**Kick-off: servo motor for robot axes**

Our robot builders need an industrial servo motor that drives an arm axis through their own gearbox. Plan on 2,000 a year at a works cost of about 1,000 euros.

**Performance**
- 21 Nm at standstill, 84 Nm for half a second, 5,000 rpm, both directions.
- With power off, hold 20 Nm while hot, so the arm cannot drop.
- 12,000 h bearing life at a mean 1,500 rpm.

**Amplifier (existing, in a cabinet)**
- 300 V between phases, 45 A continuous, 180 A for half a second, fed in blocks through two phases at a time; also 24 V and 15 V.
- It reads three on/off rotor position signals 120 electrical degrees apart, a three-phase speed voltage of at most 15 V, and a thermistor trip. Axis position comes from the machine's encoder.
- Cable plugs have M36 × 1.5 (power, six contacts) and M25 × 1.5 (signal, twelve contacts) nuts.

**Gearbox (existing)**
- IEC 60072 FF165 face: 130 mm spigot, four M10 on a 165 mm circle, pad 142 mm square.
- Three wheels mesh round a 26-tooth pinion: module 1, 20 degrees, shift +0.6, 17 mm wide, teeth starting 71 mm ahead of the face. A 9 mm pilot ends at 97.5 mm. A clear bore 70 mm across leads from the face to the wheels. Some 900 N of radial force remains uncancelled.
- Other customers take the standard plain 24 × 50 mm shaft end. The gear drive must therefore come off in the field without marking the shaft.

**Room and surroundings**
- At most 540 mm long, 160 wide and 215 high, connectors included, loose cords not.
- At most 28 kg.
- IP65, gearbox oil at the front, 40 °C ambient, no cooling air.

Materials, processes and suppliers are open.

---

**Torque without a fan**

The 142 mm pad and the ban on cooling air set the motor's shape. Inside that square, with ribs outside, a 120 mm stator fits. I give it a 72 mm bore and a 180 mm stack. With the rotor at 71 mm, 21 Nm asks for 21 / (2π × 0.0355² × 0.18) = 14.7 kPa of shear in the gap, which suits a fanless machine. A 120 mm stack would need 22 kPa: half as much current again in the same slots, and 2.25 times the copper heat per millimetre. We have the length, so I use it.

The amplifier feeds two phases at a time, so each phase should give a flat-topped voltage. Nine tooth coils would have short heads, but each spans 40 degrees of a 60 degree pole, so both sides lie under 52 degree magnets for only 32 degrees of turn. Full-pitch coils in 18 slots get all 52. Stepping the magnets against cogging takes 15 degrees from either. The price is heads that stand 36 mm out at each end, in three tiers.

Ten turns a coil and three coils a phase put 120 conductors in the path. At an estimated 0.68 T they give 120 × 0.68 × 0.18 × 0.035 = 0.51 Nm/A. So 21 Nm takes 41 A, 84 Nm takes 165 A, and 5,000 rpm generates 0.51 × 524 = 267 V. Two hot phases of about 0.08 Ω each make some 270 W at standstill. Insulation is class H, and a PTC in each phase trips at 155 °C.

The magnets are samarium-cobalt for the heat, in four rings stepped by 5 degrees against cogging. A 34 g segment pulls outward with about 310 N at full speed. A 0.5 mm glass band holds them at under 20 MPa and leaves 0.5 mm of air.

**Gripping the stack in aluminium**

A cast housing would need draft over 314 mm and a long core. An extruded one gets its ribs free, so it is 6063-T6, sawn, bored and honed. It is shrunk on: the seat is 119.8 mm for a 120 mm stack. At 180 °C the bore grows 0.45 mm and drops over with 0.25 to spare. Tolerances put the cold interference between 0.13 and 0.27 mm, and working heat takes about 0.1. The tight end costs 0.27 / 120 × 70,000 = 158 MPa of hoop stress on average, close to the alloy's 170 MPa minimum yield, and the thinnest places may yield a little. That stays open: their stress must be worked out, and the wall thickened there or the sheets' ±0.055 mm tolerance narrowed, so that the stack still grips when hot.

**Holding the arm**

I buy a permanent-magnet brake rated 32 Nm cold and 27 Nm at 100 °C. At the rear its leads would be short, but its field would sit beside the rotor sensors. I put it at the front, some 280 mm from them. Its leads then have to pass the stack, so they run in a 5 mm glass-epoxy tube along the top of the bore, mostly in a notch in the sheets. The tube also keys the stack.

The brake screws to the front shield and clamps the 6205's outer ring between two shims. Their sum sets the nip, and their difference sets the 0.3 mm brake gap. The 6204 at the rear floats on a wave spring, because 70 K over the 301 mm between bearings makes aluminium outgrow steel by about 0.25 mm.

The pinion's 900 N acts 104 mm ahead of the front bearing's middle. With rotor weight that bearing carries about 1,250 N. At 14 kN rating, (14 / 1.25)³ million turns is 15,600 h at 1,500 rpm. The shaft is weakest in bending at the front circlip groove, 23.9 mm across: 900 N × 96.5 mm / 1,340 mm³ = 65 MPa, or perhaps 160 at the notch, and 84 Nm adds 31 MPa of torsion. Whether C45 stands both for 12,000 h needs a fatigue sum with the groove's radius before release.

**From a plain shaft to the gearbox**

A keyed pinion would need a keyway that the plain-shaft customers don't want, and reversing torque would work it loose. Teeth cut on the shaft could not come off at all. I use an adapter with a 3 mm sleeve, squeezed onto the shaft by a shrink disc 60 mm across, which fits the gearbox's 70 mm bore. Six M6 screws at 7 Nm pull about 35 kN. Over a greased 5 degree cone that becomes 35 / tan(5° + 5.7°) = 185 kN of squeeze, and × 0.15 × 12 mm gives some 330 Nm, less what it takes to close the sleeve. I need 84. The cone sticks at that angle, so it has two tapped holes to push it free.

The adapter's nose is 36.5 mm across and the teeth 29.2, so a hob could not run out if they were one piece. The pinion is separate and shrunk in with 0.05 mm.

**What the amplifier reads**

An encoder or resolver would cost more and this amplifier could not read it. Three Hall latches 40 degrees apart over a six-pole ring give the 120 electrical degrees. A small nine-tooth tachogenerator gives the speed voltage. Its carrier turns 8 degrees either way to trim the timing. Both sit behind the rear bearing under a cover.

**What 2,000 a year and 1,000 euros buy**

The front shield would start as a 2 kg block if milled from solid, and pressure dies are dear for this number. Shields and cover are gravity die cast in A356 and turned on their seats. The two connector elbows are small, hollow and thin-walled, so there I do pay for pressure dies. The rotor's flux is steady, so its core is 60 punched plates of 3 mm mild steel, where 0.5 mm sheet would take 360. Slot ripple will cost a little loss there. Shaft, flinger and feedback hub are turned steel. Bearings, brake, shaft seal, O-rings, magnets and contacts are bought.

**Leads, assembly and service**

The phase leads leave the rear heads, pass a lined slot in the rear shield and rise into the power elbow. Sixty millimetres of slack lets its insert be wired outside. Earth has its own screw, and the joints are masked from paint so that every casting is bonded.

The stack is wound and impregnated before the hot housing goes over it. Rotor, brake and front shield are built on the bench, where the brake gap is gauged, and enter between centres against the magnets' pull. Then come rear shield, seal, flinger, feedback, elbows and cover. The cover alone gives access to the timing. Changing the brake means drawing the rotor.

**Against the brief**

- **Torque and speed:** 41 A and 165 A lie within 45 and 180. The 267 V lies within 300, but 165 A loses another 26 V in the copper, so peak torque at full speed has almost nothing to spare, even before the winding's inductance takes its share. All rest on the estimated gap field, and both currents pass by under a tenth. Field and inductance must be calculated and the turns settled first; then 21 Nm, 84 Nm and 5,000 rpm are to be tested, both ways round.
- **40 °C without cooling air:** not shown yet. The 270 W, and 22 W for the released brake, must be set against what ribs and flange can shed, then tested.
- **Holding:** 27 Nm at 100 °C against 20 by rating, but whether the brake stays below that, 5 mm from the winding heads, is open. Its temperature has to be estimated, the maker's torque there asked for, and both tested. It holds a stopped arm; it cannot stop the motor's peak torque.
- **Bearing life:** met by calculation, 15,600 h at the more loaded bearing; the grease's life is to be tested.
- **Position signals and thermistor trip:** met in layout, switching points to be tested. **Speed voltage:** about 13.5 V at top speed against 15; voltage and ripple are to be tested.
- **Plugs, gearbox face, pinion and plain shaft end:** met as dimensioned: M36 and M25 × 1.5 with six and twelve pins; 130 mm spigot, 165 mm circle; teeth from 71 to 88 mm, pilot to 97.5; shaft 24 × 50 mm. The existing plugs' pin pattern must still be asked of the buyer.
- **Removable gear drive:** met in layout, grip to be tested. Only 13.5 mm lies between cone and adapter barrel, so the push-off screws must be short.
- **Size:** met, 489.5 mm long, about 144 wide over the rating plate's rivets, 194.5 high over the cap.
- **Mass:** I estimate 23 to 25 kg against 28; met, to be confirmed on the scales.
- **IP65:** O-rings, lip seal and flinger are there; to be tested. The signal connector has a cord but no cap, so it is sealed only with its plug on; a cap must be added.
- **Volume:** every process suits 2,000 a year. **Cost:** not costed; the parts list has to be priced against the 1,000 euros. The extrusion, gravity castings, thick rotor plates and simple feedback serve it.

design.py (build123d, millimetres) builds the pieces and their assembly, and ends with product, the parts list, where each made piece names the folder of its shop programs. Its other words: bodies: what moves as one, the first standing still; joins: how the copies of a body hold; joints: a tree, each at 0 in the pose drawn; cables: drawn only; order: each copy with the way it comes from, and how far; show: about six seconds of the product at work; stands: false if it is held, hung or bolted down; mounted: what a wall, door or bench holds; part_of: the larger machine; in_place: wound, tied or threaded where it sits; yearly: how many are made in a year; spec: the ratings, loads, sizes and flows of such a product; drives: what moves each axis; tolerances: datums, sizes and fits that matter, by piece. Part 1 of 3:

FILE: design.py
"""Six-pole brushless servo motor, 142 mm flange, 21 N m, with holding brake, tachogenerator and pinion adapter."""

import math

from build123d import *


# The shaft lies along x, and x = 0 is the flange face. Round pieces are built about their own z, which points to the pinion.
# Angles about the shaft run from +y to the top.

# Front shield
FRAME, FLANGE_T, FLANGE_R = 142, 15, 12
PILOT_D, PILOT_H, MOUNT_PCD, MOUNT_HOLE = 130, 3.5, 165, 11  # IEC 60072 FF165, for M10
TIE_PCD, TIE_SPREAD, TIE_BORE, TIE_SINK = 146, 14, 12, 7
RECESS_D, RECESS_FLOOR_D, RECESS_X = 116, 108, -17
BOSS_D, BOSS_X = 75, -4
WEBS, WEB_TURN, WEB_W, WEB_SLOPE = 6, 15, 5, 13
BRAKE_PCD, BRAKE_SINK = 62, 6
SEALING_RING = (4.2, 7.9, 1)  # DIN 7603 A, closes the holes of the brake's screws
LABYRINTH_D, LABYRINTH_X = 46, -6
SEAL_D, SEAL_W, SEAL_LIP_D, RELIEF_D, RELIEF_X = 40, 7, 34, 44, -15  # DIN 3760, 25 x 40 x 7, its lip toward the gearbox's oil
# The brake's nose clamps the front bearing's outer ring between two shims, which are chosen while rotor and brake lie open on the bench:
# their sum gives the nip, and their difference moves the rotor until the brake's gap gauges right under the wave spring's 200 N.
SHIM, NIP = (42, 51.9, 0.5), 0.02  # DIN 988
STOCK, PAD_STOCK, DRAFT, CORE_DRAFT, CAST_R = 1.5, 2, 1, 2, 1.5  # machining stock, draft and fillets of the gravity die castings
CLEAR = {3: 3.4, 4: 4.5, 5: 5.5, 6: 6.6}  # ISO 273 clearance holes
PITCH = {3: 0.5, 4: 0.7, 5: 0.8, 6: 1, 8: 1.25}
M4_BORE, M6_BORE = 8, 11
LEAD_IN, FIT, SPIGOT_PLAY, BOND_PLAY = 0.5, 0.04, 0.06, 0.1
WASHER_T, LOCK_T = 0.8, 0.5  # plain washers, and lock washers as pressed flat

# Housing
HOUSING_L, BAND_W = 314, 30
RIBS_AT, RIB_T, RIB_ROOT_T, GROOVE_FLOORS = (21.5, 31.5, 42), 2.4, 3.2, (65, 61, 67.5)
CORNER_FLOOR, CORNER_TIP, CORNER_SIDE_TIP, CORNER_PITCH = 74, 84, 83, 9.5
CUT_BACK_L, CUT_BACK_R, CUT_BACK_FLOOR = 55, 25, 72.5
VOID_FROM, VOID_W, BAND_VOID_H, CORNER_VOID_H = 64.5, 23, 3.5, 5.5  # keep the extrusion's walls even
RAW_BORE, STOP_RELIEF_D, STOP_RELIEF_W = 118.5, 119.9, 2  # the hone runs out in a shallow relief before the stack's stop
LEAD_BORE_D, SEAT_RAMP_L = 120.5, 2  # behind the stack the bore is wider, and guides it to its seat
SHRINK = 0.2  # at 180 C the housing takes the stack with 0.25 of play; at working heat 0.1 of interference is left
CONDUIT_BORE, CONDUIT_D, CONDUIT_R, CONDUIT_ANGLE, CONDUIT_WAY = 4, 5, 59, 90, 5.2  # the tube for the brake's leads also keys the stack to the housing
CONDUIT_FRONT_X, CONDUIT_REAR_X = -44, -311
REGISTER_D, SPIGOT_L, REGISTER_L = 124, 7, 7.5
CORD, GROOVE_W, GROOVE_DEPTH, RAMP_L, RAMP_ANGLE = 2, 2.65, 1.6, 1.8, 20  # ISO 3601 O-rings 120 and 122 x 2, a little stretched, and their lead-in
SMALL_CORD, SMALL_GROOVE_W, FACE_GROOVE_DEPTH, CREEP_RING_BORE, CREEP_RING_Z = 1.5, 2, 1.15, 46.5, 3  # O-rings under the elbows, and one that keeps the floating bearing from creeping
TIE_THREAD_L, TIE_DRILL_L = 15, 19

# Rear shield and cover; their z runs from the face that is screwed down
REAR_L, REAR_FLAT, REAR_CORNER_R = 56, 96, 8
PAD_W, PAD_H, PAD_FRONT, PAD_REAR = 94, 3, -3, -52
WALL_FRONT, WALL_REAR, SEAT_Z, SEAT_D, SEAT_PILOT_D, SEAT_PILOT_L = -6, -11, -14, 93, 66, 2
SPIGOT_BORE, REAR_BOSS_D, REAR_BOSS_Z, SPRING_Z, REAR_HOLE_D, MOUTH_D, CAVITY_D = 115, 60, 11, -8, 36, 126, 124
MOUTH_L, SEAT_FACE_D, PORT_DEPTH = 7, 119, 28
GROMMET_PCD, GROMMET_HOLE, GROMMET_BORE, GROMMET_D, GROMMET_LIP = 105, 8, 4.5, 10, 1.5
WIRE_SLOT_FROM, WIRE_SLOT_TO, WIRE_SLOT_CLEAR = 35, 92, 6  # passes the phase and brake leads with their contacts crimped on
PHASE_ANGLES, BRAKE_LEAD_ANGLE, PTC_LEAD_ANGLE, EARTH_ANGLE, EARTH_BOSS_D = (36, 50, 90), 82, 170, 5, 12
LUG_T, LUG_REACH, LUG_RISE = 0.8, 6, 10
COVER_T, COVER_WALL, COVER_EDGE_R = 7, 3.5, 2
COVER_PCD, COVER_SPIGOT_L, COVER_ROOM_D, COVER_SINK, COVER_THREAD_L, COVER_DRILL_L = 150, 6, 116, 4.2, 11, 14
COVER_JACK_TURN = 59  # two M4 holes, in which its own screws push the cover off
PLATE_L, PLATE_H, PLATE_T, PLATE_Z, RIVETS_L, RIVETS_H, RIVET_D, RIVET_L, RIVET_HOLE = 48, 74, 0.5, -29, 38, 56, 2, 4, 2.5
LABEL_D, LABEL_T, LABEL_X = 32, 0.2, -37

# Connectors; an elbow stands on its own z = 0, and its barrel points along its x
ELBOW_X, FOOT_T, FOOT_R = -357, 3, 4
ELBOW_WALL, ELBOW_DRAFT, NOTCH_R, FOOT_THREAD_L, FOOT_DRILL_L, ELBOW_SCREW_L = 3, 0.6, 5, 8, 10, 10
THREAD_PITCH, THREAD_DEPTH, THREAD_ROOT_W, ELBOW_STOCK = 1.5, 0.92, 0.3, 0.5  # ISO 965 6g; the M25 x 1.5 has a pitch diameter of 23.94
POWER = dict(y=23.5, turn=0, foot=45, screws=36, long=41, wide=40, high=45, shoulder=35, crown=19, axis=28.5, neck=30, collar=23, thread=36, crest=36, thread_from=40, end=55)
SIGNAL = dict(y=-24.5, turn=-90, foot=38, screws=29, long=33, wide=31, high=36.5, shoulder=27.5, crown=13, axis=22.5, neck=23, collar=21, thread=25, crest=24.9, thread_from=21, end=30)
POWER.update(room=33, way=25, seat=30, seat_from=27, port=32, o_ring=35, key_r=14, key_turn=210)
SIGNAL.update(room=25, way=15, seat=19, seat_from=22, port=24, o_ring=27, key_r=8.6, key_turn=90)
INSERT_KEY_W, INSERT_KEY_L, INSERT_PLAY, MOULD_R = 3, 2, 0.2, 0.7  # a lug on each insert sits in a cast keyway
SHELL_AF, SHELL_HEX_L, SHELL_D, SHELL_BORE, SHELL_L, SHELL_COLLAR_D, SHELL_COLLAR_L, CONTACT_DISC_T = 21, 7, 19, 16.4, 16.5, 23, 2, 4
SIGNAL_PIN_D, SIGNAL_PIN_L, SIGNAL_SHANK_D, SIGNAL_RINGS = 1, 10, 1.5, ((5.6, 9), (2.1, 3))
POWER_PIN_D, POWER_SHANK_D, POWER_PIN_L, EARTH_PIN_L, BRAKE_PIN_L = 3.6, 4.6, 16, 18, 12  # the earth pin meets first; the brake pins are as thick as the signal pins
POWER_PIN_R, POWER_PIN_ANGLES, BRAKE_PIN_R, BRAKE_PIN_ANGLES = 7.8, (30, 90, 150), 9, (257, 283)  # the earth pin stands in the middle, and 10 mm lie between phases and brake
LEDGE_T, CRIMP_L, CRIMP_STEP, CHAMBER_STEP, LANCE_STEP, LANCE_T, LANCE_L, LANCE_ARC = 1.5, 7, 0.8, 1.1, 0.9, 0.15, 3, 70  # the steps add to a shank's diameter
CHAMBER_L, CHAMBER_D, BRAKE_CHAMBER_D = 12.5, 8, 5  # the chambers reach 4 past the crimps, for 5 mm of creepage to the elbow
POWER_INSERT_L, INSERT_WALL, INSERT_RING_D, INSERT_RING_W = 24, 2, 31, 1.5
CAP_D, CAP_L, CAP_WALL, CAP_GRIP_L, CAP_FLUTES, CAP_FLUTE_R, LUG_D, LUG_H, LUG_HOLE = 42, 31, 2, 11, 72, 0.7, 6, 5, 2
CAP_THREAD_L, CAP_RELIEF_W, CAP_SEAL_T, CAP_SQUEEZE, CAP_POCKET_D, CAP_POCKET_L = 10, 3.15, 2, 0.3, 34.4, 1.5
TETHER_D, FERRULE_D, FERRULE_L = 1.2, 3.5, 5

# Stator
SHEET_T, STACK_L, STACK_X = 0.5, 180, -292
STATOR_D, STATOR_BORE, SLOTS, TOOTH_W, SLOT_FROM, SLOT_TO, SLOT_CORNER, SLOT_MOUTH = 120, 72, 18, 6, 38, 52, 1.5, 2.6
LINER_T, LINER_GAP, WEDGE_T, CUFF = 0.3, 1.6, 1, 3  # the liner's lips fold in under the wedge, for 3 mm from copper to iron all round
FIRST_SLOT, COIL_SPAN, SPREAD_L, TURNS_CORNER = -20, 60, 3, 1.5
# A coil's 55 mm2 of copper fill 48 % of its slot, and 60 % of its risers and of its heads, which lie in three tiers.
RISER = [(39.2, 5.4), (46.2, 6.65), (47, 3)]  # half of its section
TIERS = [(47.5, 56, 11.5), (47.5, 56, 11.5), (39.3, 55, 6.3)]  # inner and outer radius and height, from the stack outward
TAPE_T, TAPE_ARC, TAPE_WINDOW_D, LACING_D, LACING_LOOPS, LACING_TURN = 0.25, 42, 6, 0.8, 9, 30
LINK_R, INNER_LINK_R, TAP_R, WIRE_D, STAR_D = 54.2, 42, 50.5, 3, 4
PTC_D, PTC_L, PTC_SUNK = 3, 6, 5

# Rotor
POLES, CORE_D, MAGNET_T, MAGNET_ARC, BAND_T = 6, 64, 3, 52, 0.5
MAGNET_RINGS = 4
CORE_SEAT_D, WINDOW_R, WINDOW_W, WINDOW_ARC, BALANCE_T = 35, 24.5, 6, 24, 6  # the seat is knurled under sheets and rings
CORE_SHEET_T = 3
ROTOR_TURN = 26
END_D, END_L, END_THREAD_L, END_DRILL_L = 24, 50, 19, 25  # IEC 60072 shaft end 24 k6 x 50, DIN 332 centre thread M8
CENTRE_ANGLE, CENTRES = 60, {5: (8.1, 5.3, 4), 8: (12.2, 8.4, 6)}  # DIN 332-2 D M5 and M8: mouth of the seat, and bore and depth of the relief before the thread
FRONT_BEARING, FRONT_BEARING_X = (25, 52, 15, 33.6), -32  # 6205: bore, outside, width, inner ring
REAR_BEARING, REAR_BEARING_X = (20, 47, 14, 28.6), -333  # 6204
CLIP_T, CLIP_GROOVE_W, FRONT_CLIP_D, REAR_CLIP_D = 1.2, 1.3, 23.9, 19  # DIN 471
HUB_SEAT_D, COLLAR_D, SHOULDER_D, TAIL_D, TAIL_X, TAIL_END_X, TAIL_THREAD_L, TAIL_DRILL_L = 28, 39, 26, 12, -337, -361, 12, 16
KEY_W, KEY_H, KEY_L, KEY_DEPTH, KEY_X = 8, 7, 20, 4, -58  # DIN 6885 A 8 x 7 x 20
FLINGER_D, FLINGER_T, FLINGER_X = 44, 5, -5.5
TRACK_D, TRACK_EDGE, FLINGER_LIP_D, FLINGER_LIP_T = 24.95, 0.2, 24.1, 1  # the bearing slides over the seal's track, and the flinger's lip stops on its end
HUB_PIN_D, HUB_PIN_L, HUB_PIN_X, HUB_PIN_SUNK, HUB_PIN_DRILL = 4, 8, -340, 5, 3.8  # ISO 2338, in line with the keyway and with a north row of magnets
BEARING_FIT, FLINGER_PRESS, CORE_PRESS, BRAKE_PRESS, PIN_PRESS = 0.01, 0.03, 0.06, 0.02, 0.02  # journals k6 and floating seat H7; interferences
K6, PILOT_J6 = [0.002, 0.015], [-0.011, 0.014]  # ISO 286 limits
END_LIMITS, PIN_HOLE_LIMITS, SHEET_LIMITS = [0, K6[1]], [-0.005, 0.015], [-0.055, 0.055]  # of shaft end and brake seat, the hub pin's hole and the stator sheets' rim

# Brake
BRAKE_D, BRAKE_X, BRAKE_L, BRAKE_BORE, BRAKE_GAP, ARMATURE_T, BRAKE_END_X, BRAKE_HUB_D, BRAKE_THREAD_L = 104, -34, 28, 44, 0.3, 8, -74, 38, 12
BRAKE_LEAD_X = -37  # where its leads leave the rim, before the conduit's mouth

# Feedback
CARRIER_D, CARRIER_L, CARRIER_FLANGE_T, CARRIER_BORE, CARRIER_PCD, CARRIER_TURN, TIMING_ARC = 72, 16.5, 3, 55, 83, 30, 16
TACHO_D, TACHO_BORE, TACHO_L, TACHO_X, TACHO_TEETH, TACHO_TOOTH_W, TACHO_TIP_R, TACHO_YOKE_R, TACHO_MOUTH = 58, 33, 10, -355, 9, 5.5, 18, 26, 2
TACHO_COIL_T, TACHO_COIL_FROM, TACHO_COIL_TO, LEAD_SLOT_W = 2.6, 18.8, 24.8, 6
TACHO_LEAD_ANGLE = 220  # a tooth stands here, so that the flat top of each phase's voltage lies midway between two Hall edges
TACHO_TAB_R = 28.5  # the sheets' round tab sits in a keyway under the slot for the lead, which clocks the coils to the Hall switches
TACHO_RING, SENSOR_RING, SENSOR_RING_X = (26, 32, 8), (18, 24, 4), -366.5  # bore, outside, width
TACHO_FLAT, SENSOR_FLAT = 12, 8  # both rings are magnetised with a south pole on the flat of their bore
HUB_COLLAR_D, HUB_NECK_D, HUB_END_X, HUB_FLOOR = 30, 22, -367, 5
SCREEN_T, SCREEN_HOLE, SPACER_D, SPACER_L = 1, 26, 6, 8
BOARD_D, BOARD_T, BOARD_HOLE, BOARD_PCD, BOARD_TURN, BOARD_THREAD_L, BOARD_DRILL_L = 74, 1.6, 14, 65, 60, 7, 9
HALL_R, HALL_ANGLES = 14.3, (-30, 10, 50)  # U, V and W, 120 electrical degrees apart
SOCKET_R, SOCKET_DEEP, SOCKET_H, SOCKET_PITCH, SOCKET_FLOOR, PLUG_OUT = 23.5, 9.4, 6.4, 2, 3.4, 2  # Molex DuraClik, side entry, latched, 125 C
SOCKETS = {"signal": (110, 12), "tacho": (230, 4), "thermistor": (160, 2)}  # angle and poles
TACHO_COIL_OF = {"W": 1, "V": 0, "U": -1}  # pole by pole, the coil at which each phase starts; U, V and W rise in angle, as do windings and Hall switches

# Shrink disc, adapter and pinion
RING_D, RING_X, RING_L, CONE_FLANGE_D, CONE_FLANGE_T, CLAMP_PCD, CLAMP_SCREWS, JACK_TURN = 60, 8.5, 20.5, 56, 6, 44, 6, 150
SLEEVE_D, CONE_D, CONE_ANGLE, CONE_ROOT_R, CONE_SINK, DRAW_GAP, SLIT_W, SLIT_TURN = 30, 35, 5, 0.8, 0.5, 1, 1.5, 90
SLEEVE_PLAY, SLEEVE_GRIP = 0.02, 0.02  # slack and tight: at 7 N m the screws draw the greased, slit cone into the ring, which shrinks the sleeve onto the shaft for 300 N m
NECK_D, NECK_X, BARREL_D, BARREL_X, NOSE_D, NOSE_X, ADAPTER_END_X = 31, 34.5, 43.5, 42, 36.5, 62.5, 71
TEETH, MODULE, SHIFT, PRESSURE_ANGLE, TEETH_L, PIN_D, TIP_X = 26, 1, 0.6, 20, 17, 9, 97.5
PINION_PRESS = 0.05  # the pinion is a piece of its own, so that the hob can run out, and is shrunk in for 250 N m at least

# Sizes that follow
AXIS_Z = FRAME / 2
JOINT_X = -FLANGE_T - HOUSING_L
COVER_X = JOINT_X - REAR_L
CARRIER_X = JOINT_X + SEAT_Z
SCREEN_X = CARRIER_X - CARRIER_L - SCREEN_T
BOARD_X = SCREEN_X - SPACER_L
PAD_TOP = FRAME / 2 + PAD_H
FOOT_Z = AXIS_Z + PAD_TOP
SHEETS, CORE_SHEETS, TACHO_SHEETS = round(STACK_L / SHEET_T), round(STACK_L / CORE_SHEET_T), round(TACHO_L / SHEET_T)
SLOT_PITCH = 360 / SLOTS
ROTOR_D = CORE_D + 2 * MAGNET_T
MAGNET_L = STACK_L / MAGNET_RINGS
TIER_FROM = [CUFF + SPREAD_L + sum(high + 2 * TAPE_T for _, _, high in TIERS[:k]) for k in range(len(TIERS))]
TIER_TO = [start + high for start, (_, _, high) in zip(TIER_FROM, TIERS)]
OVERHANG = TIER_TO[-1]
RAMP_OUT = RAMP_L * math.tan(math.radians(RAMP_ANGLE))
CLIP_X = FRONT_BEARING_X + FRONT_BEARING[2]
DIAGONALS = [45, 135, 225, 315]
TIE_ANGLES = [a + s * TIE_SPREAD for a in DIAGONALS for s in (-1, 1)]
REAR_TIE_ANGLES = [a for a in TIE_ANGLES if abs(math.cos(math.radians(a))) > 0.7]
COVER_JACK_ANGLES = [COVER_JACK_TURN, COVER_JACK_TURN + 180]
FRONT_JOURNAL_D, REAR_JOURNAL_D, REAR_SEAT_D = FRONT_BEARING[0] + BEARING_FIT, REAR_BEARING[0] + BEARING_FIT, REAR_BEARING[1] + BEARING_FIT
JOURNAL_K6 = [round(limit - BEARING_FIT, 3) for limit in K6]
ADAPTER_BORE, SHRUNK_BORE, CONE_BORE = END_D + SLEEVE_PLAY, END_D - SLEEVE_GRIP, SLEEVE_D - SLEEVE_GRIP
SHANK_D, SHANK_L = ADAPTER_BORE + PINION_PRESS, ADAPTER_END_X - END_L
TIP_D = MODULE * (TEETH + 2 + 2 * SHIFT)
ROOT_D = TIP_D - 4.5 * MODULE
BASE = (Align.CENTER, Align.CENTER, Align.MIN)
TOP = (Align.CENTER, Align.CENTER, Align.MAX)


def tan(angle):
    return math.tan(math.radians(angle))


def polar(r, angle):
    return r * math.cos(math.radians(angle)), r * math.sin(math.radians(angle))


def spots(pcd, angles, z=0):
    return [(*polar(pcd / 2, a), z) for a in angles]


def evenly(count, first=0):
    return [first + 360 * k / count for k in range(count)]


def chamfered(corners):
    """The points of an outline whose corners are (r, z) or (r, z, chamfer)."""
    points = []
    for k, (r, z, *size) in enumerate(corners):
        if not size:
            points.append((r, z))
            continue
        for other in (corners[k - 1], corners[(k + 1) % len(corners)]):
            share = size[0] / math.hypot(other[0] - r, other[1] - z)
            points.append((r + (other[0] - r) * share, z + (other[1] - z) * share))
    return points


def outline(corners, plane=Plane.XY):
    """A sketch whose corners are (x, y) or (x, y, radius)."""
    with BuildSketch(plane) as sketch:
        Polygon(*[c[:2] for c in corners], align=None)
        for radius in {c[2] for c in corners if len(c) > 2}:
            wanted = [c[:2] for c in corners if c[2:] == (radius,)]
            fillet([v for v in sketch.vertices() if any(math.dist((v.X, v.Y), w) < 1e-4 for w in wanted)], radius)
    return sketch.sketch


def turned(corners):
    """The half section of a turned piece."""
    return outline(chamfered(corners), Plane.XZ)


def arc_slot(pcd, start, end, wide):
    with BuildSketch() as slot:
        with BuildLine(mode=Mode.PRIVATE) as path:
            CenterArc((0, 0), pcd / 2, start, end - start)
        SlotArc(path.wire(), wide)
    return slot.sketch


def tube_section(bore, outside, length, edge=LEAD_IN):
    edge = (edge,) if edge else ()
    return [(bore / 2, 0, *edge), (outside / 2, 0, *edge), (outside / 2, length, *edge), (bore / 2, length, *edge)]


def blind_hole(d, depth, thread=0, thread_l=0):
    """A drilled hole from z = 0 downward, with its point; a thread stands at its major diameter."""
    mouth = [(thread / 2, 0), (thread / 2, -thread_l), (d / 2, -thread_l)] if thread else [(d / 2, 0)]
    with BuildPart() as hole:
        revolve(turned([(0, 0), *mouth, (d / 2, -depth), (0, -depth - d / 2 / tan(59))]), Axis.Z)
    return hole.part


def tapped(thread, thread_l, depth):
    return blind_hole(thread - PITCH[thread], depth, thread, thread_l)


def spigot(d, root, length):
    """Corners of a spigot with its O-ring groove, from its root to its tip; a negative length points to -z."""
    way, r, middle = math.copysign(1, length), (d - SPIGOT_PLAY) / 2, root + length / 2
    near, far, floor = middle - way * GROOVE_W / 2, middle + way * GROOVE_W / 2, d / 2 - GROOVE_DEPTH
    return [(r, root), (r, near), (floor, near), (floor, far), (r, far), (r, root + length, LEAD_IN)]


def circles(builder, *places):
    """The round edges at (radius, z)."""
    return [e for e in builder.edges().filter_by(GeomType.CIRCLE) if any(math.dist((e.radius, e.arc_center.Z), p) < 0.01 for p in places)]


# Front shield

def front_shield_casting():
    parting, top, back, rear = -FLANGE_T - STOCK, PILOT_H + STOCK, -FLANGE_T - SPIGOT_L - STOCK, BRAKE_X - STOCK
    lean, seat, lip = tan(CORE_DRAFT), FRONT_BEARING[1] / 2 - STOCK, SEAL_LIP_D / 2 - STOCK
    with BuildPart() as casting:
        with BuildSketch(Plane.XY.offset(parting)):
            RectangleRounded(FRAME, FRAME, FLANGE_R)
        extrude(amount=FLANGE_T + 2 * STOCK, taper=DRAFT)
        revolve(outline([(0, rear), (BOSS_D / 2, rear), (BOSS_D / 2 + (back - rear) * lean, back, 3), (REGISTER_D / 2 + STOCK, back), (REGISTER_D / 2 + 2 * STOCK, parting),
                         (PILOT_D / 2 + 2 * STOCK, STOCK), (PILOT_D / 2 + STOCK, top), (0, top)], Plane.XZ), Axis.Z)
        fillet(circles(casting, (REGISTER_D / 2 + 2 * STOCK, parting), (PILOT_D / 2 + 2 * STOCK, STOCK)), CAST_R)
        with BuildPart(mode=Mode.SUBTRACT):
            revolve(outline([(0, top), (RECESS_D / 2 + STOCK * (RECESS_D - RECESS_FLOOR_D) / 2 / (PILOT_H - RECESS_X), top), (RECESS_FLOOR_D / 2, RECESS_X, 3),
                             (BOSS_D / 2 + (BOSS_X - RECESS_X) * lean, RECESS_X, 3), (BOSS_D / 2, BOSS_X + STOCK), (SEAL_D / 2 - STOCK, BOSS_X + STOCK), (lip, parting),
                             (seat - 1, RECESS_X - STOCK, 2), (seat, rear), (0, rear)], Plane.XZ), Axis.Z)
            crest, foot = BOSS_X - 1.5, RECESS_X - 7
            flare = (crest - foot) * tan(2 * CORE_DRAFT)
            web = outline([(-WEB_W / 2 - flare, foot), (WEB_W / 2 + flare, foot), (WEB_W / 2, crest, 2), (-WEB_W / 2, crest, 2)], Plane.YZ.offset(BOSS_D / 2 - 2))
            for angle in evenly(WEBS, WEB_TURN):
                extrude(Rot(0, 0, angle) * web, (RECESS_D - BOSS_D) / 2 + 4, (*polar(1, angle), tan(WEB_SLOPE)), mode=Mode.SUBTRACT)
    return casting.part


FRONT_BORE = [(FRONT_BEARING[1] / 2, BRAKE_X, LEAD_IN), (FRONT_BEARING[1] / 2, CLIP_X + SHIM[2]), (RELIEF_D / 2, CLIP_X + SHIM[2]),
              (RELIEF_D / 2, RELIEF_X), (SEAL_LIP_D / 2, RELIEF_X), (SEAL_LIP_D / 2, LABYRINTH_X - SEAL_W), (SEAL_D / 2, LABYRINTH_X - SEAL_W),
              (SEAL_D / 2, LABYRINTH_X, LEAD_IN), (LABYRINTH_D / 2, LABYRINTH_X), (LABYRINTH_D / 2, BOSS_X)]


def make_front_shield():
    beyond, floor = FRAME, -FLANGE_T - SPIGOT_L
    with BuildPart() as shield:
        add(front_shield_casting())
        revolve(turned([*FRONT_BORE, (BOSS_D / 2 + 2, BOSS_X), (BOSS_D / 2 + 2, PILOT_H), (PILOT_D / 2, PILOT_H, LEAD_IN), (PILOT_D / 2, 0), (beyond, 0), (beyond, -FLANGE_T),
                        *spigot(REGISTER_D, -FLANGE_T, -SPIGOT_L), (BOSS_D / 2 - 1, floor, 2), (BOSS_D / 2 - 1, BRAKE_X)]), Axis.Z, mode=Mode.INTERSECT)
        with Locations(*spots(MOUNT_PCD, DIAGONALS)):
            Hole(MOUNT_HOLE / 2)
        with Locations(*spots(TIE_PCD, TIE_ANGLES)):
            CounterBoreHole(CLEAR[6] / 2, TIE_BORE / 2, TIE_SINK)
        with Locations(*spots(BRAKE_PCD, evenly(4), BOSS_X)):
            CounterBoreHole(CLEAR[4] / 2, M4_BORE / 2, BRAKE_SINK)
    return shield.part


# Housing

def housing_profile():
    def diagonal(out, across, radius):
        return (out - across) / math.sqrt(2), (out + across) / math.sqrt(2), radius

    face, tip, root = FRAME / 2, RIB_T / 2, RIB_ROOT_T / 2
    eighth, edge = [(BAND_W / 2, face, 0.8)], BAND_W / 2 + root - tip
    for middle, floor in zip(RIBS_AT, GROOVE_FLOORS):
        eighth += [(edge, floor, 1.8), (middle - root, floor, 1.8), (middle - tip, face, 1), (middle + tip, face, 1)]
        edge = middle + root
    eighth += [(edge, edge + (CORNER_PITCH + root) * math.sqrt(2), 0.8), diagonal(CORNER_SIDE_TIP, CORNER_PITCH + tip, 1), diagonal(CORNER_SIDE_TIP, CORNER_PITCH - tip, 1),
               diagonal(CORNER_FLOOR, CORNER_PITCH - root, 1.8), diagonal(CORNER_FLOOR, root, 1.8), diagonal(CORNER_TIP, tip, 1)]
    quarter = eighth + [(y, x, r) for x, y, r in reversed(eighth)]
    corners = []
    for _ in range(4):
        corners, quarter = corners + quarter, [(y, -x, r) for x, y, r in quarter]
    with BuildSketch() as profile:
        add(outline(corners[::-1]))
        Circle(RAW_BORE / 2, mode=Mode.SUBTRACT)
        with PolarLocations(CONDUIT_R, 1, CONDUIT_ANGLE):
            Circle(CONDUIT_WAY / 2, mode=Mode.SUBTRACT)
        for high, first in ((BAND_VOID_H, 0), (CORNER_VOID_H, 45)):
            with PolarLocations(VOID_FROM + high / 2, 4, first):
                RectangleRounded(high, VOID_W, 1.5, mode=Mode.SUBTRACT)
    return profile.sketch


STACK_SEAT_D, STACK_STOP_Z = STATOR_D - SHRINK, STACK_X + STACK_L - JOINT_X
STACK_SEAT_FROM, STACK_SEAT_TO = STACK_X - JOINT_X - LEAD_IN, STACK_STOP_Z - STOP_RELIEF_W
HOUSING_BORE = [(REGISTER_D / 2 + RAMP_OUT, 0), (REGISTER_D / 2, RAMP_L), (REGISTER_D / 2, REGISTER_L), (LEAD_BORE_D / 2, REGISTER_L, 1), (LEAD_BORE_D / 2, STACK_SEAT_FROM - SEAT_RAMP_L),
                (STACK_SEAT_D / 2, STACK_SEAT_FROM), (STACK_SEAT_D / 2, STACK_SEAT_TO), (STOP_RELIEF_D / 2, STACK_SEAT_TO), (STOP_RELIEF_D / 2, STACK_STOP_Z), (RAW_BORE / 2, STACK_STOP_Z),
                (RAW_BORE / 2, HOUSING_L - REGISTER_L, 1), (REGISTER_D / 2, HOUSING_L - REGISTER_L), (REGISTER_D / 2, HOUSING_L - RAMP_L), (REGISTER_D / 2 + RAMP_OUT, HOUSING_L)]


def make_housing():
    with BuildPart() as housing:
        extrude(housing_profile(), HOUSING_L)
        revolve(turned([(0, 0), *HOUSING_BORE, (0, HOUSING_L)]), Axis.Z, mode=Mode.SUBTRACT)
        with Locations(*spots(2 * (CUT_BACK_FLOOR + CUT_BACK_R), DIAGONALS, HOUSING_L)):
            Cylinder(CUT_BACK_R, CUT_BACK_L, align=TOP, mode=Mode.SUBTRACT)
        hole = tapped(6, TIE_THREAD_L, TIE_DRILL_L)
        with Locations(*spots(TIE_PCD, TIE_ANGLES, HOUSING_L), *[Location(p, (180, 0, 0)) for p in spots(TIE_PCD, REAR_TIE_ANGLES)]):
            add(hole, mode=Mode.SUBTRACT)
    return housing.part


# Rear shield and cover

def octagon(inset, z):
    a, b, r = FRAME / 2 - inset, REAR_FLAT / 2 - inset * tan(22.5), REAR_CORNER_R - inset
    return outline([(a, -b, r), (a, b, r), (b, a, r), (-b, a, r), (-a, b, r), (-a, -b, r), (-b, -a, r), (b, -a, r)], Plane.XY.offset(z))


def rear_shield_casting():
    lean, back, seat = tan(CORE_DRAFT), -REAR_L - STOCK, SEAT_Z - STOCK
    tip, boss, bore = SPIGOT_L + STOCK, REAR_BOSS_Z + STOCK, REAR_BEARING[1] / 2 - STOCK
    with BuildPart() as casting:
        extrude(octagon(0, PAD_FRONT), PAD_FRONT - back, (0, 0, -1), taper=DRAFT)
        extrude(octagon(0, PAD_FRONT), STOCK - PAD_FRONT, (0, 0, 1), taper=DRAFT)
        pad_foot = FRAME / 2 - 6
        extrude(outline([(-PAD_W / 2, pad_foot), (PAD_W / 2, pad_foot), (PAD_W / 2, PAD_TOP + PAD_STOCK), (-PAD_W / 2, PAD_TOP + PAD_STOCK)], Plane.XY.offset(PAD_FRONT)), PAD_FRONT - PAD_REAR, (0, 0, -1), taper=DRAFT)
        revolve(outline([(0, STOCK), (REGISTER_D / 2 + 2 * STOCK, STOCK), (REGISTER_D / 2 + STOCK, tip), (REAR_BOSS_D / 2, tip), (REAR_BOSS_D / 2 - 1, boss), (0, boss)], Plane.XZ), Axis.Z)
        fillet(circles(casting, (REGISTER_D / 2 + 2 * STOCK, STOCK)), CAST_R)
        revolve(outline([(SPIGOT_BORE / 2 + 0.5, boss), (REAR_BOSS_D / 2 - 2, boss), (REAR_BOSS_D / 2 - 1, WALL_FRONT, 3), (SPIGOT_BORE / 2 + 1.5 - (boss - WALL_FRONT) * tan(4), WALL_FRONT, 1)][::-1], Plane.XZ), Axis.Z, mode=Mode.SUBTRACT)
        with BuildPart(mode=Mode.SUBTRACT):
            revolve(outline([(0, back), (CAVITY_D / 2, back), (CAVITY_D / 2 - (WALL_REAR - back) * lean, WALL_REAR, 2), (SEAT_D / 2 + 0.3, WALL_REAR), (SEAT_D / 2, seat),
                             (REAR_HOLE_D / 2 - 1, seat), (REAR_HOLE_D / 2 - STOCK, PAD_FRONT), (bore - 1, PAD_FRONT + 1), (bore, boss), (0, boss)], Plane.XZ), Axis.Z)
            with BuildSketch(Plane.XY.offset(WALL_REAR + 1)):
                with PolarLocations(GROMMET_PCD / 2, 1, EARTH_ANGLE):
                    Rectangle(2 * EARTH_BOSS_D, EARTH_BOSS_D)
            extrude(amount=seat - WALL_REAR - 1, taper=4, mode=Mode.SUBTRACT)
    return casting.part


REAR_BORE = [(SEAT_PILOT_D / 2, SEAT_Z, LEAD_IN), (SEAT_PILOT_D / 2, SEAT_Z + SEAT_PILOT_L), (REAR_HOLE_D / 2, SEAT_Z + SEAT_PILOT_L), (REAR_HOLE_D / 2, SPRING_Z),
             (REAR_SEAT_D / 2, SPRING_Z), (REAR_SEAT_D / 2, REAR_BOSS_Z, LEAD_IN)]
SIDE = Plane(origin=(FRAME / 2 - (PAD_FRONT - PLATE_Z) * tan(DRAFT), 0, PLATE_Z), x_dir=(tan(DRAFT), 0, 1), z_dir=(1, 0, -tan(DRAFT)))  # under the rating plate


def foot_holes(elbow):
    return [(sx * elbow["screws"] / 2, sy * elbow["screws"] / 2) for sx, sy in ((1, 1), (1, -1), (-1, -1), (-1, 1))]


def make_rear_shield():
    beyond, mouth = FRAME, MOUTH_L - REAR_L
    with BuildPart() as shield:
        add(rear_shield_casting())
        revolve(turned([*REAR_BORE, (REAR_BOSS_D / 2 + 2, REAR_BOSS_Z), (REAR_BOSS_D / 2 + 2, SPIGOT_L), *spigot(REGISTER_D, 0, SPIGOT_L)[::-1], (beyond, 0), (beyond, -REAR_L),
                        (MOUTH_D / 2 + RAMP_OUT, -REAR_L), (MOUTH_D / 2, RAMP_L - REAR_L), (MOUTH_D / 2, mouth), (SEAT_FACE_D / 2, mouth), (SEAT_FACE_D / 2, SEAT_Z)]), Axis.Z, mode=Mode.INTERSECT)
        with Locations((0, 0, CREEP_RING_Z)):
            Cylinder(CREEP_RING_BORE / 2 + SMALL_CORD, SMALL_GROOVE_W, mode=Mode.SUBTRACT)
        with Locations((0, PAD_TOP, 0)):
            Box(FRAME, 10, 2 * FRAME, align=(Align.CENTER, Align.MIN, Align.CENTER), mode=Mode.SUBTRACT)
        for elbow in (POWER, SIGNAL):
            with Locations(Plane(origin=(elbow["y"], PAD_TOP, ELBOW_X - JOINT_X), x_dir=(0, 0, 1), z_dir=(0, 1, 0))):
                Cylinder(elbow["port"] / 2, PORT_DEPTH, align=TOP, mode=Mode.SUBTRACT)
                with Locations((0, 0, -FACE_GROOVE_DEPTH)):
                    add(plain_ring(elbow["o_ring"], elbow["o_ring"] + 2 * SMALL_GROOVE_W, FACE_GROOVE_DEPTH), mode=Mode.SUBTRACT)
                with Locations(*foot_holes(elbow)):
                    add(tapped(4, FOOT_THREAD_L, FOOT_DRILL_L), mode=Mode.SUBTRACT)
        with Locations(*[Location(p, (180, 0, 0)) for p in spots(TIE_PCD, REAR_TIE_ANGLES, -REAR_L)]):
            CounterBoreHole(CLEAR[6] / 2, M6_BORE / 2, TIE_SINK, REAR_L)
        with Locations(*[Location(p, (180, 0, 0)) for p in spots(COVER_PCD, DIAGONALS, -REAR_L)]):
            add(tapped(4, COVER_THREAD_L, COVER_DRILL_L), mode=Mode.SUBTRACT)
        extrude(Pos(0, 0, SEAT_Z) * arc_slot(GROMMET_PCD, WIRE_SLOT_FROM, WIRE_SLOT_TO, GROMMET_HOLE), WALL_FRONT - SEAT_Z + 1, (0, 0, 1), mode=Mode.SUBTRACT)
        with Locations(*spots(GROMMET_PCD, [PTC_LEAD_ANGLE], WALL_FRONT + 1)):
            Cylinder(GROMMET_HOLE / 2, WALL_FRONT - SEAT_Z + 1, align=TOP, mode=Mode.SUBTRACT)
        with Locations(*spots(CARRIER_PCD, evenly(3, CARRIER_TURN), WALL_FRONT + 1), *spots(GROMMET_PCD, [EARTH_ANGLE], WALL_FRONT + 1)):
            Cylinder(4 / 2, WALL_FRONT - SEAT_Z + 1, align=TOP, mode=Mode.SUBTRACT)
        with Locations(SIDE), GridLocations(RIVETS_L, RIVETS_H, 2, 2):
            add(blind_hole(RIVET_D, RIVET_L), mode=Mode.SUBTRACT)
    return shield.part


def cover_casting():
    inset, tip = (REAR_L + PAD_FRONT) * tan(DRAFT), COVER_SPIGOT_L + STOCK
    with BuildPart() as casting:
        extrude(octagon(inset, STOCK), COVER_T + STOCK, (0, 0, -1), taper=CORE_DRAFT)
        fillet(casting.edges().group_by(Axis.Z)[0], COVER_EDGE_R)
        revolve(outline([(0, STOCK), (MOUTH_D / 2 + 2 * STOCK, STOCK), (MOUTH_D / 2 + STOCK, tip), (0, tip)], Plane.XZ), Axis.Z)
        fillet(circles(casting, (MOUTH_D / 2 + 2 * STOCK, STOCK)), CAST_R)
        revolve(outline([(0, COVER_WALL - COVER_T), (COVER_ROOM_D / 2 - 1, COVER_WALL - COVER_T, 3), (COVER_ROOM_D / 2, tip), (0, tip)], Plane.XZ), Axis.Z, mode=Mode.SUBTRACT)
    return casting.part


def make_rear_cover():
    with BuildPart() as cover:
        add(cover_casting())
        revolve(turned([(FRAME, 0), *spigot(MOUTH_D, 0, COVER_SPIGOT_L), (0, COVER_SPIGOT_L), (0, FRAME), (FRAME, FRAME)]), Axis.Z, mode=Mode.SUBTRACT)
        with Locations(*[Location(p, (180, 0, 0)) for p in spots(COVER_PCD, DIAGONALS, -COVER_T)]):
            CounterBoreHole(CLEAR[4] / 2, M4_BORE / 2, COVER_SINK)
        with Locations(*spots(TIE_PCD, COVER_JACK_ANGLES)):
            Hole(4 / 2)
    return cover.part


def make_rating_plate():
    with BuildPart() as plate:
        with BuildSketch():
            RectangleRounded(PLATE_L, PLATE_H, 2)
            with GridLocations(RIVETS_L, RIVETS_H, 2, 2):
                Circle(RIVET_HOLE / 2, mode=Mode.SUBTRACT)
        extrude(amount=PLATE_T)
    return plate.part


def make_label():
    with BuildPart() as label:
        Cylinder(LABEL_D / 2, LABEL_T, align=BASE)
    return label.part


# Connectors

def barrel_axis(e):
    return Plane(origin=(0, 0, e["axis"]), x_dir=(0, 1, 0), z_dir=(1, 0, 0))


def elbow_outside(e):
    """The die parts in the elbow's middle plane, so its flat faces lean toward y."""
    half, foot, bevel, lean, notch = e["long"] / 2, e["foot"] / 2, e["high"] - e["shoulder"], tan(ELBOW_DRAFT), e["screws"] / 2 - NOTCH_R
    with BuildPart() as body:
        side = outline([(-half, 0), (half, 0), (half, e["high"], 1), (bevel - half, e["high"], 2), (-half, e["shoulder"], 2)], Plane.XZ)
        for way in (1, -1):
            extrude(side, e["wide"], (0, way, 0), taper=ELBOW_DRAFT)
        extrude(outline([(-e["wide"] / 2, 0), (e["wide"] / 2, 0), (e["wide"] / 2, e["shoulder"], 2), (e["crown"] / 2, e["high"] + 0.5), (-e["crown"] / 2, e["high"] + 0.5),
                         (-e["wide"] / 2, e["shoulder"], 2)], Plane.YZ), e["long"], both=True, mode=Mode.INTERSECT)
        for sx, sy in ((1, 1), (1, -1), (-1, -1), (-1, 1)):
            corner = [(sx * notch, sy * notch, NOTCH_R), (sx * foot, sy * notch), (sx * foot, sy * foot), (sx * (notch - 0.3), sy * foot)]
            extrude(outline(corner), e["high"], (0, 0, 1), mode=Mode.SUBTRACT)
        with BuildPart():
            ridge = FOOT_T + e["screws"] / 2 * lean
            extrude(outline([(-foot, -ELBOW_STOCK), (foot, -ELBOW_STOCK), (foot, ridge - foot * lean), (0, ridge), (-foot, ridge - foot * lean)], Plane.YZ), foot, both=True)
            side = foot - foot * lean
            extrude(outline([(-side, -foot, FOOT_R), (side, -foot, FOOT_R), (foot, 0), (side, foot, FOOT_R), (-side, foot, FOOT_R), (-foot, 0)]), 2 * FOOT_T, both=True, mode=Mode.INTERSECT)
        r, end = e["thread"] / 2 + ELBOW_STOCK, e["end"] + ELBOW_STOCK
        revolve(barrel_axis(e) * outline([(0, notch - 1), (e["neck"] / 2, notch - 1), (e["neck"] / 2, e["collar"]), (r, e["collar"] + 0.5), (r, end - 0.2), (e["seat"] / 2 - 1, end), (0, end)], Plane.XZ), Axis((0, 0, e["axis"]), (1, 0, 0)))
    return body.part


def elbow_room(e):
    """The core that draws out through the foot."""
    inset = ELBOW_WALL * tan(22.5)
    top, shoulder, half, wide = e["high"] - ELBOW_WALL, e["shoulder"] - inset, e["long"] / 2 - ELBOW_WALL, e["wide"] / 2 - ELBOW_WALL
    with BuildPart() as room:
        with BuildSketch(Plane.XY.offset(-ELBOW_STOCK)):
            Circle(e["room"] / 2)
        extrude(amount=top + ELBOW_STOCK, taper=1.5)
        rise = top + 1 - shoulder
        extrude(outline([(-wide - 1, -1), (wide + 1, -1), (wide + 1, shoulder - 1), (wide - rise, top + 1), (rise - wide, top + 1), (-wide - 1, shoulder - 1)], Plane.YZ), e["long"], both=True, mode=Mode.INTERSECT)
        extrude(outline([(-half - 1, shoulder - 1), (rise - half, top + 1), (-half - 1, top + 1)], Plane.XZ), e["wide"], both=True, mode=Mode.SUBTRACT)
    return room.part


def barrel_core(e):
    """The core that draws out through the barrel, with a rib for the keyway."""
    r, end, floor = e["seat"] / 2 - ELBOW_STOCK, e["end"] + ELBOW_STOCK, e["seat_from"] - INSERT_KEY_L - ELBOW_STOCK
    with BuildPart() as core:
        revolve(barrel_axis(e) * outline([(0, 0), (e["way"] / 2 - 0.7, 0), (e["way"] / 2, e["seat_from"] + ELBOW_STOCK), (r - 0.3, e["seat_from"] + 1), (r + 0.3, end), (0, end)], Plane.XZ), Axis((0, 0, e["axis"]), (1, 0, 0)))
        with BuildSketch(barrel_axis(e).offset(e["seat_from"] + 1)):
            Rectangle(e["key_r"], INSERT_KEY_W + 2 * INSERT_PLAY, rotation=e["key_turn"], align=(Align.MIN, Align.CENTER))
            Circle(e["key_r"], mode=Mode.INTERSECT)
        extrude(amount=floor - e["seat_from"] - 1, taper=DRAFT)
    return core.part


def elbow(e):
    r, seat, far = e["crest"] / 2, e["seat"] / 2, e["end"] + 5
    with BuildPart() as body:
        add(elbow_outside(e))
        add([elbow_room(e), barrel_core(e)], mode=Mode.SUBTRACT)
        Box(2 * e["foot"], 2 * e["foot"], 2, align=TOP, mode=Mode.SUBTRACT)
        revolve(barrel_axis(e) * turned([(0, e["seat_from"]), (seat, e["seat_from"]), (seat, e["end"], LEAD_IN), (r, e["end"], 1), (r, e["collar"] + 0.2), (r + 2, e["collar"] + 0.2), (r + 2, far), (0, far)]),
                Axis((0, 0, e["axis"]), (1, 0, 0)), mode=Mode.SUBTRACT)
        with Locations(*foot_holes(e)):
            Cylinder(CLEAR[4] / 2, FOOT_T + 1, align=BASE, mode=Mode.SUBTRACT)
    return body.part


INSERT_RING_AT = POWER["seat_from"] + POWER_INSERT_L


def make_power_elbow():
    with BuildPart() as body:
        add(elbow(POWER))
        with Locations(barrel_axis(POWER).offset(INSERT_RING_AT)):
            Cylinder(INSERT_RING_D / 2, CLIP_GROOVE_W, align=BASE, mode=Mode.SUBTRACT)
    return body.part


def make_signal_elbow():
    """Its M25 x 1.5 thread lies bare."""
    root, top = SIGNAL["thread"] / 2 - THREAD_DEPTH, SIGNAL["thread"] / 2
    half = THREAD_ROOT_W / 2 + THREAD_DEPTH * tan(30)
    groove = outline([(root, -THREAD_ROOT_W / 2), (top, -half), (top, half), (root, THREAD_ROOT_W / 2)], Plane.XZ)
    with BuildPart() as turn:
        sweep(groove, Edge.make_helix(THREAD_PITCH, THREAD_PITCH, root), is_frenet=True)
    with BuildPart() as body:
        add(elbow(SIGNAL))
        for k in range(round((SIGNAL["end"] - SIGNAL["thread_from"]) / THREAD_PITCH) + 1):
            add(barrel_axis(SIGNAL) * Pos(0, 0, SIGNAL["end"] - k * THREAD_PITCH - 0.75) * turn.part, mode=Mode.SUBTRACT)
    return body.part


SIGNAL_PINS = [polar(r, a) for r, count in SIGNAL_RINGS for a in evenly(count, -90)]
POWER_PINS, EARTH_PIN = [polar(POWER_PIN_R, a) for a in POWER_PIN_ANGLES], (0, 0)
BRAKE_PINS = [polar(BRAKE_PIN_R, a) for a in BRAKE_PIN_ANGLES]
SIGNAL_SHANK_L = SIGNAL["end"] - SIGNAL["seat_from"] - 0.2


def keyed_bore(r, floor, mouth, key):
    """The room for the plug, with a key that clocks it."""
    lean = (mouth - floor) * tan(ELBOW_DRAFT)
    with BuildPart() as room:
        revolve(outline([(0, floor), (r - lean, floor, MOULD_R), (r, mouth), (0, mouth)], Plane.XZ), Axis.Z)
        with BuildSketch(Plane.XY.offset(floor)):
            with Locations((0, r)):
                Rectangle(key, key + 2 * lean)
        extrude(amount=mouth - floor, taper=ELBOW_DRAFT, mode=Mode.SUBTRACT)
    return room.part


def insert_key(e, inner, z):
    """The lug behind an insert's rear face, which lies at z."""
    with BuildPart() as lug:
        with BuildSketch(Plane.XY.offset(z)):
            Rectangle(e["key_r"], INSERT_KEY_W, rotation=e["key_turn"], align=(Align.MIN, Align.CENTER))
            Circle(e["key_r"] - INSERT_PLAY / 2, mode=Mode.INTERSECT)
            Circle(inner, mode=Mode.SUBTRACT)
        extrude(amount=-INSERT_KEY_L)
    return lug.part


def contact_way(shank, behind=LEDGE_T):
    """A contact's hole: the ledge that it clicks onto, room for its lances before it, and the crimp's chamber behind it."""
    hole, room = (shank + INSERT_PLAY) / 2, (shank + CHAMBER_STEP) / 2
    chamber = [(room + (behind - LEDGE_T) * tan(ELBOW_DRAFT), -behind), (room, -LEDGE_T)] if behind > LEDGE_T else []
    return ring([(0, -behind), *chamber, (hole, -LEDGE_T), (hole, 0), (room, 0), (room, CONTACT_DISC_T), (0, CONTACT_DISC_T)])

def make_signal_insert():
    """z = 0 is the shoulder that rests on the barrel."""
    seat, bore, lean = (SIGNAL["seat"] - INSERT_PLAY) / 2, SHELL_BORE / 2, tan(ELBOW_DRAFT)
    with BuildPart() as insert:
        with BuildSketch():
            RegularPolygon(SHELL_AF / 2, 8, major_radius=False, rotation=22.5)
        extrude(amount=SHELL_HEX_L, taper=DRAFT)
        Cylinder(SHELL_COLLAR_D / 2, SHELL_COLLAR_L, align=BASE)
        revolve(turned([(0, -SIGNAL_SHANK_L), (seat - SIGNAL_SHANK_L * lean, -SIGNAL_SHANK_L, LEAD_IN), (seat, 0), (SHELL_D / 2 + 0.2, SHELL_HEX_L), (SHELL_D / 2, SHELL_L), (0, SHELL_L)]), Axis.Z)
        revolve(outline([(0, -SIGNAL_SHANK_L), (bore - 0.7, -SIGNAL_SHANK_L), (bore - 0.8, -LEDGE_T, LEAD_IN), (0, -LEDGE_T)], Plane.XZ), Axis.Z, mode=Mode.SUBTRACT)
        add(insert_key(SIGNAL, bore - 0.7, -SIGNAL_SHANK_L))
        add(keyed_bore(bore, CONTACT_DISC_T, SHELL_L, 1.6), mode=Mode.SUBTRACT)
        with Locations(*SIGNAL_PINS):
            add(contact_way(SIGNAL_SHANK_D), mode=Mode.SUBTRACT)
    return insert.part


def make_power_insert():
    """z = 0 rests on the shoulder in the barrel."""
    seat, lean, large = (POWER["seat"] - INSERT_PLAY) / 2, tan(ELBOW_DRAFT), [*POWER_PINS, EARTH_PIN]
    with BuildPart() as insert:
        revolve(turned([(0, 0), (seat - POWER_INSERT_L * lean, 0, LEAD_IN), (seat, POWER_INSERT_L), (0, POWER_INSERT_L)]), Axis.Z)
        with BuildSketch(Plane.XY.rotated((0, 180, 0))):
            Polygon(*large, align=None)
            offset(amount=CHAMBER_D / 2)
            with Locations((0, BRAKE_PINS[0][1])):
                SlotCenterToCenter(math.dist(*BRAKE_PINS), BRAKE_CHAMBER_D)
        extrude(amount=CHAMBER_L, taper=ELBOW_DRAFT)
        add(insert_key(POWER, POWER["key_r"] - INSERT_WALL, 0))
        add(keyed_bore(seat - INSERT_WALL, CONTACT_DISC_T, POWER_INSERT_L, 2), mode=Mode.SUBTRACT)
        for places, shank in ((large, POWER_SHANK_D), (BRAKE_PINS, SIGNAL_SHANK_D)):
            with Locations(*places):
                add(contact_way(shank, CHAMBER_L), mode=Mode.SUBTRACT)
    return insert.part


def contact(d, shank, length):
    """A crimp contact, pushed in from behind: its barrel stops on the insert's ledge, and two spring lances open before it, at z = 0."""
    tip, r, barrel, out, back = CONTACT_DISC_T + length, shank / 2, (shank + CRIMP_STEP) / 2, (shank + LANCE_STEP) / 2, -LEDGE_T - CRIMP_L
    lance = outline([(out - LANCE_T, 0), (out, 0), (r, LANCE_L), (r - LANCE_T, LANCE_L)], Plane.XZ)
    with BuildPart() as pin:
        revolve(outline([(0, back), (barrel, back), (barrel, -LEDGE_T), (r, -LEDGE_T), (r, 0), (r - 2 * LANCE_T, 0), (r - 2 * LANCE_T, LANCE_L), (r, LANCE_L), (r, CONTACT_DISC_T),
                         (d / 2, CONTACT_DISC_T), (d / 2, tip, 0.4 * d), (0, tip)], Plane.XZ), Axis.Z)
        for angle in evenly(2, -LANCE_ARC / 2):
            revolve(Rot(0, 0, angle) * lance, Axis.Z, LANCE_ARC)
    return pin.part


def make_insert_ring():
    with BuildPart() as clip:
        revolve(turned(tube_section(INSERT_RING_D - 2 * INSERT_RING_W, INSERT_RING_D, CLIP_T, 0)), Axis.Z, 330)
    return clip.part


CAP_FLOOR = CAP_L - CAP_WALL
CAP_RELIEF_Z = CAP_FLOOR - CAP_POCKET_L - CAP_RELIEF_W
CAP_THREAD_Z = CAP_RELIEF_Z - CAP_THREAD_L
CAP_MOUTH = [(POWER["thread"] / 2 + 0.6, 0), (POWER["thread"] / 2 + 0.3, CAP_THREAD_Z)]


def cap_outside():
    """z = 0 is its mouth."""
    top = CAP_D / 2 - CAP_L * tan(DRAFT)
    with BuildPart() as cap:
        revolve(outline([(0, 0), (CAP_D / 2, 0), (top, CAP_L, 1.5), (LUG_D / 2, CAP_L, MOULD_R), (LUG_D / 2 - 0.3, CAP_L + LUG_H, 2), (0, CAP_L + LUG_H)], Plane.XZ), Axis.Z)
        with BuildSketch(Plane.XY.offset(CAP_L)):
            with PolarLocations(top + 0.2, CAP_FLUTES):
                RegularPolygon(CAP_FLUTE_R, 4)
        extrude(amount=CAP_GRIP_L, dir=(0, 0, -1), taper=DRAFT, mode=Mode.SUBTRACT)
    return cap.part


def make_cap():
    r, pocket = POWER["thread"] / 2, CAP_FLOOR - CAP_POCKET_L
    with BuildPart() as cap:
        add(cap_outside())
        revolve(turned([(0, 0), *CAP_MOUTH, (r, CAP_THREAD_Z), (r, CAP_RELIEF_Z), (r + 0.2, CAP_RELIEF_Z), (r + 0.2, pocket), (CAP_POCKET_D / 2, pocket), (CAP_POCKET_D / 2, CAP_FLOOR), (0, CAP_FLOOR)]),
                Axis.Z, mode=Mode.SUBTRACT)
        with Locations(Location((0, 0, CAP_L + LUG_HOLE), (0, 90, 0))):
            Cylinder(LUG_HOLE / 2, 2 * LUG_D, mode=Mode.SUBTRACT)
    return cap.part


def make_cap_seal():
    with BuildPart() as seal:
        Cylinder(CAP_POCKET_D / 2, CAP_SEAL_T, align=BASE)
    return seal.part


# Stator

def slot_half(u, inset=0):
    """Half a slot's width at u from the axis; the teeth have parallel sides."""
    return u * tan(SLOT_PITCH / 2) - (TOOTH_W / 2 + inset) / math.cos(math.radians(SLOT_PITCH / 2))


def slot_corners(start, inset=0):
    end, corner = SLOT_TO - inset, SLOT_CORNER - 0.6 * inset
    return chamfered([(start, -slot_half(start, inset)), (end, -slot_half(end, inset), corner), (end, slot_half(end, inset), corner), (start, slot_half(start, inset))])


SLOT = [(STATOR_BORE / 2 - 1, -SLOT_MOUTH / 2), (SLOT_FROM - 1, -SLOT_MOUTH / 2), *slot_corners(SLOT_FROM), (SLOT_FROM - 1, SLOT_MOUTH / 2), (STATOR_BORE / 2 - 1, SLOT_MOUTH / 2)]
NOTCH_HALF = (CONDUIT_D + BOND_PLAY) / 2
STACK_NOTCH = [(STATOR_D / 2 + 1, NOTCH_HALF), (CONDUIT_R - NOTCH_HALF, NOTCH_HALF, CONDUIT_D / 2), (CONDUIT_R - NOTCH_HALF, -NOTCH_HALF, CONDUIT_D / 2), (STATOR_D / 2 + 1, -NOTCH_HALF)]
LINER_FROM = SLOT_FROM + WEDGE_T


def make_stator_sheet():
    slot, notch = outline(SLOT), outline(STACK_NOTCH)
    with BuildPart() as sheet:
        with BuildSketch():
            Circle(STATOR_D / 2)
            Circle(STATOR_BORE / 2, mode=Mode.SUBTRACT)
            with PolarLocations(0, SLOTS):
                add(slot, mode=Mode.SUBTRACT)
            add(notch, rotation=CONDUIT_ANGLE, mode=Mode.SUBTRACT)
        extrude(amount=SHEET_T)
    return sheet.part


def make_slot_liner():
    outside, inside = outline(slot_corners(LINER_FROM)), outline(slot_corners(LINER_FROM + LINER_T, LINER_T))
    with BuildPart() as liner:
        with BuildSketch():
            add(outside)
            add(inside, mode=Mode.SUBTRACT)
            with Locations((LINER_FROM, 0)):
                Rectangle(WEDGE_T, LINER_GAP, mode=Mode.SUBTRACT)
        extrude(amount=STACK_L + 2 * CUFF)
    return liner.part


def make_slot_wedge():
    with BuildPart() as wedge:
        extrude(outline([(u, side * slot_half(u)) for u, side in ((SLOT_FROM, -1), (LINER_FROM, -1), (LINER_FROM, 1), (SLOT_FROM, 1))]), STACK_L + 2 * CUFF)
    return wedge.part


def first_slot(phase):
    return FIRST_SLOT + 2 * phase * SLOT_PITCH


def head_angles(phase):
    """The middles of a phase's three coils."""
    return evenly(POLES // 2, first_slot(phase) + COIL_SPAN / 2)


def tier_face(phase):
    """How far behind the stack a phase's heads reach: U lies outermost there, and W at the front."""
    return TIER_TO[2 - phase]


def head_section(tier, grown=0):
    """About the tier's middle."""
    inner, outer, high = TIERS[tier]
    corner, half = TURNS_CORNER + 0.6 * grown, high / 2 + grown
    return turned([(inner - grown, -half, corner), (outer + grown, -half, corner), (outer + grown, half, corner), (inner - grown, half, corner)])


def head_z(phase, front):
    """Tier and middle of a phase's heads, from the rear of the stack."""
    tier = phase if front else 2 - phase
    middle = (TIER_FROM[tier] + TIER_TO[tier]) / 2
    return tier, STACK_L + middle if front else -middle


SPILL = SLOT_PITCH / 4
STAR_FROM, STAR_Z = head_angles(0)[2] + COIL_SPAN / 2 + SPILL, -TIER_FROM[2] - 1
PTC_ANGLES = [head_angles(phase)[1] for phase in range(3)]


def coil_side(phase):
    """What lies in one slot, with its two risers."""
    bundle, riser = slot_corners(LINER_FROM + LINER_T, LINER_T), [(u, -v) for u, v in RISER] + RISER[::-1]
    with BuildPart() as side:
        extrude(outline(bundle, Plane.XY.offset(-CUFF)), STACK_L + 2 * CUFF)
        for tier, face, way in ((2 - phase, 0, -1), (phase, STACK_L, 1)):
            cuff, foot, low, top = (face + way * z for z in (CUFF, TIER_FROM[0], TIER_FROM[tier] + 0.3, TIER_TO[tier] - 0.3))
            loft([outline(bundle, Plane.XY.offset(cuff)), outline(riser, Plane.XY.offset(foot))], ruled=True)
            extrude(outline(riser, Plane.XY.offset(foot)), abs(top - foot), (0, 0, way))
            if TIERS[tier][0] > RISER[-1][0]:  # the knee out to the head
                extrude(outline([(RISER[1][0], low), (LINK_R - 1, low), (LINK_R - 1, top), (RISER[1][0], top)], Plane.XZ), RISER[0][1], both=True)
    return side.part


def make_phase(phase):
    """Three coils in series; z = 0 is the rear of the stack."""
    # each coil's 10 turns of seven wires are drawn as one bundle, and links and tails without their glass sleeves
    side, rear = coil_side(phase), -tier_face(phase)
    with BuildPart() as winding:
        with PolarLocations(0, POLES, first_slot(phase)):
            add(side)
        for tier, z in (head_z(phase, False), head_z(phase, True)):
            for angle in head_angles(phase):
                revolve(Pos(0, 0, z) * Rot(0, 0, angle - COIL_SPAN / 2 - SPILL) * head_section(tier), Axis.Z, COIL_SPAN + 2 * SPILL)
        with BuildSketch(Plane.XZ.rotated((0, 0, head_angles(phase)[1]))):  # the link from coil to coil
            with Locations((LINK_R if phase else INNER_LINK_R, head_z(phase, False)[1])):
                RegularPolygon(WIRE_D / 2, 6)
        revolve(axis=Axis.Z, revolution_arc=4 * COIL_SPAN)
        if phase:  # the tail to the star point; U ends on it
            with Locations(*spots(2 * TAP_R, head_angles(phase)[2:], rear + 1)):
                Cylinder(WIRE_D / 2, rear + 1 - STAR_Z, align=TOP)
        with Locations(*spots(2 * TAP_R, [PTC_ANGLES[phase]], rear)):  # the thermistor lies between the turns
            Cylinder((PTC_D + BOND_PLAY) / 2, PTC_SUNK, align=BASE, mode=Mode.SUBTRACT)
    return winding.part


def make_phase_tape(tier):
    """Wound round a head wherever it crosses another phase; its laps part in the middle, for a lead, tail or thermistor."""
    with BuildPart() as tape:
        revolve(Rot(0, 0, -TAPE_ARC / 2) * head_section(tier, TAPE_T), Axis.Z, TAPE_ARC)
        revolve(Rot(0, 0, -TAPE_ARC) * head_section(tier), Axis.Z, 2 * TAPE_ARC, mode=Mode.SUBTRACT)
        with Locations(((TAP_R + GROMMET_PCD / 2) / 2, 0)):
            Hole(TAPE_WINDOW_D / 2)
    return tape.part


def make_star_link():
    inner, outer = TAP_R - STAR_D / 2, TAP_R + STAR_D / 2
    with BuildPart() as link:
        revolve(Rot(0, 0, STAR_FROM) * outline([(inner, -STAR_D, 1.5), (outer, -STAR_D, 1.5), (outer, 0), (inner, 0)], Plane.XZ), Axis.Z, head_angles(2)[2] + 2 - STAR_FROM)
    return link.part


# Rotor

CORE_FRONT_X, CORE_REAR_X = STACK_X + STACK_L + BALANCE_T, STACK_X - BALANCE_T
TRACK_X = FLINGER_X + FLINGER_T - FLINGER_LIP_T
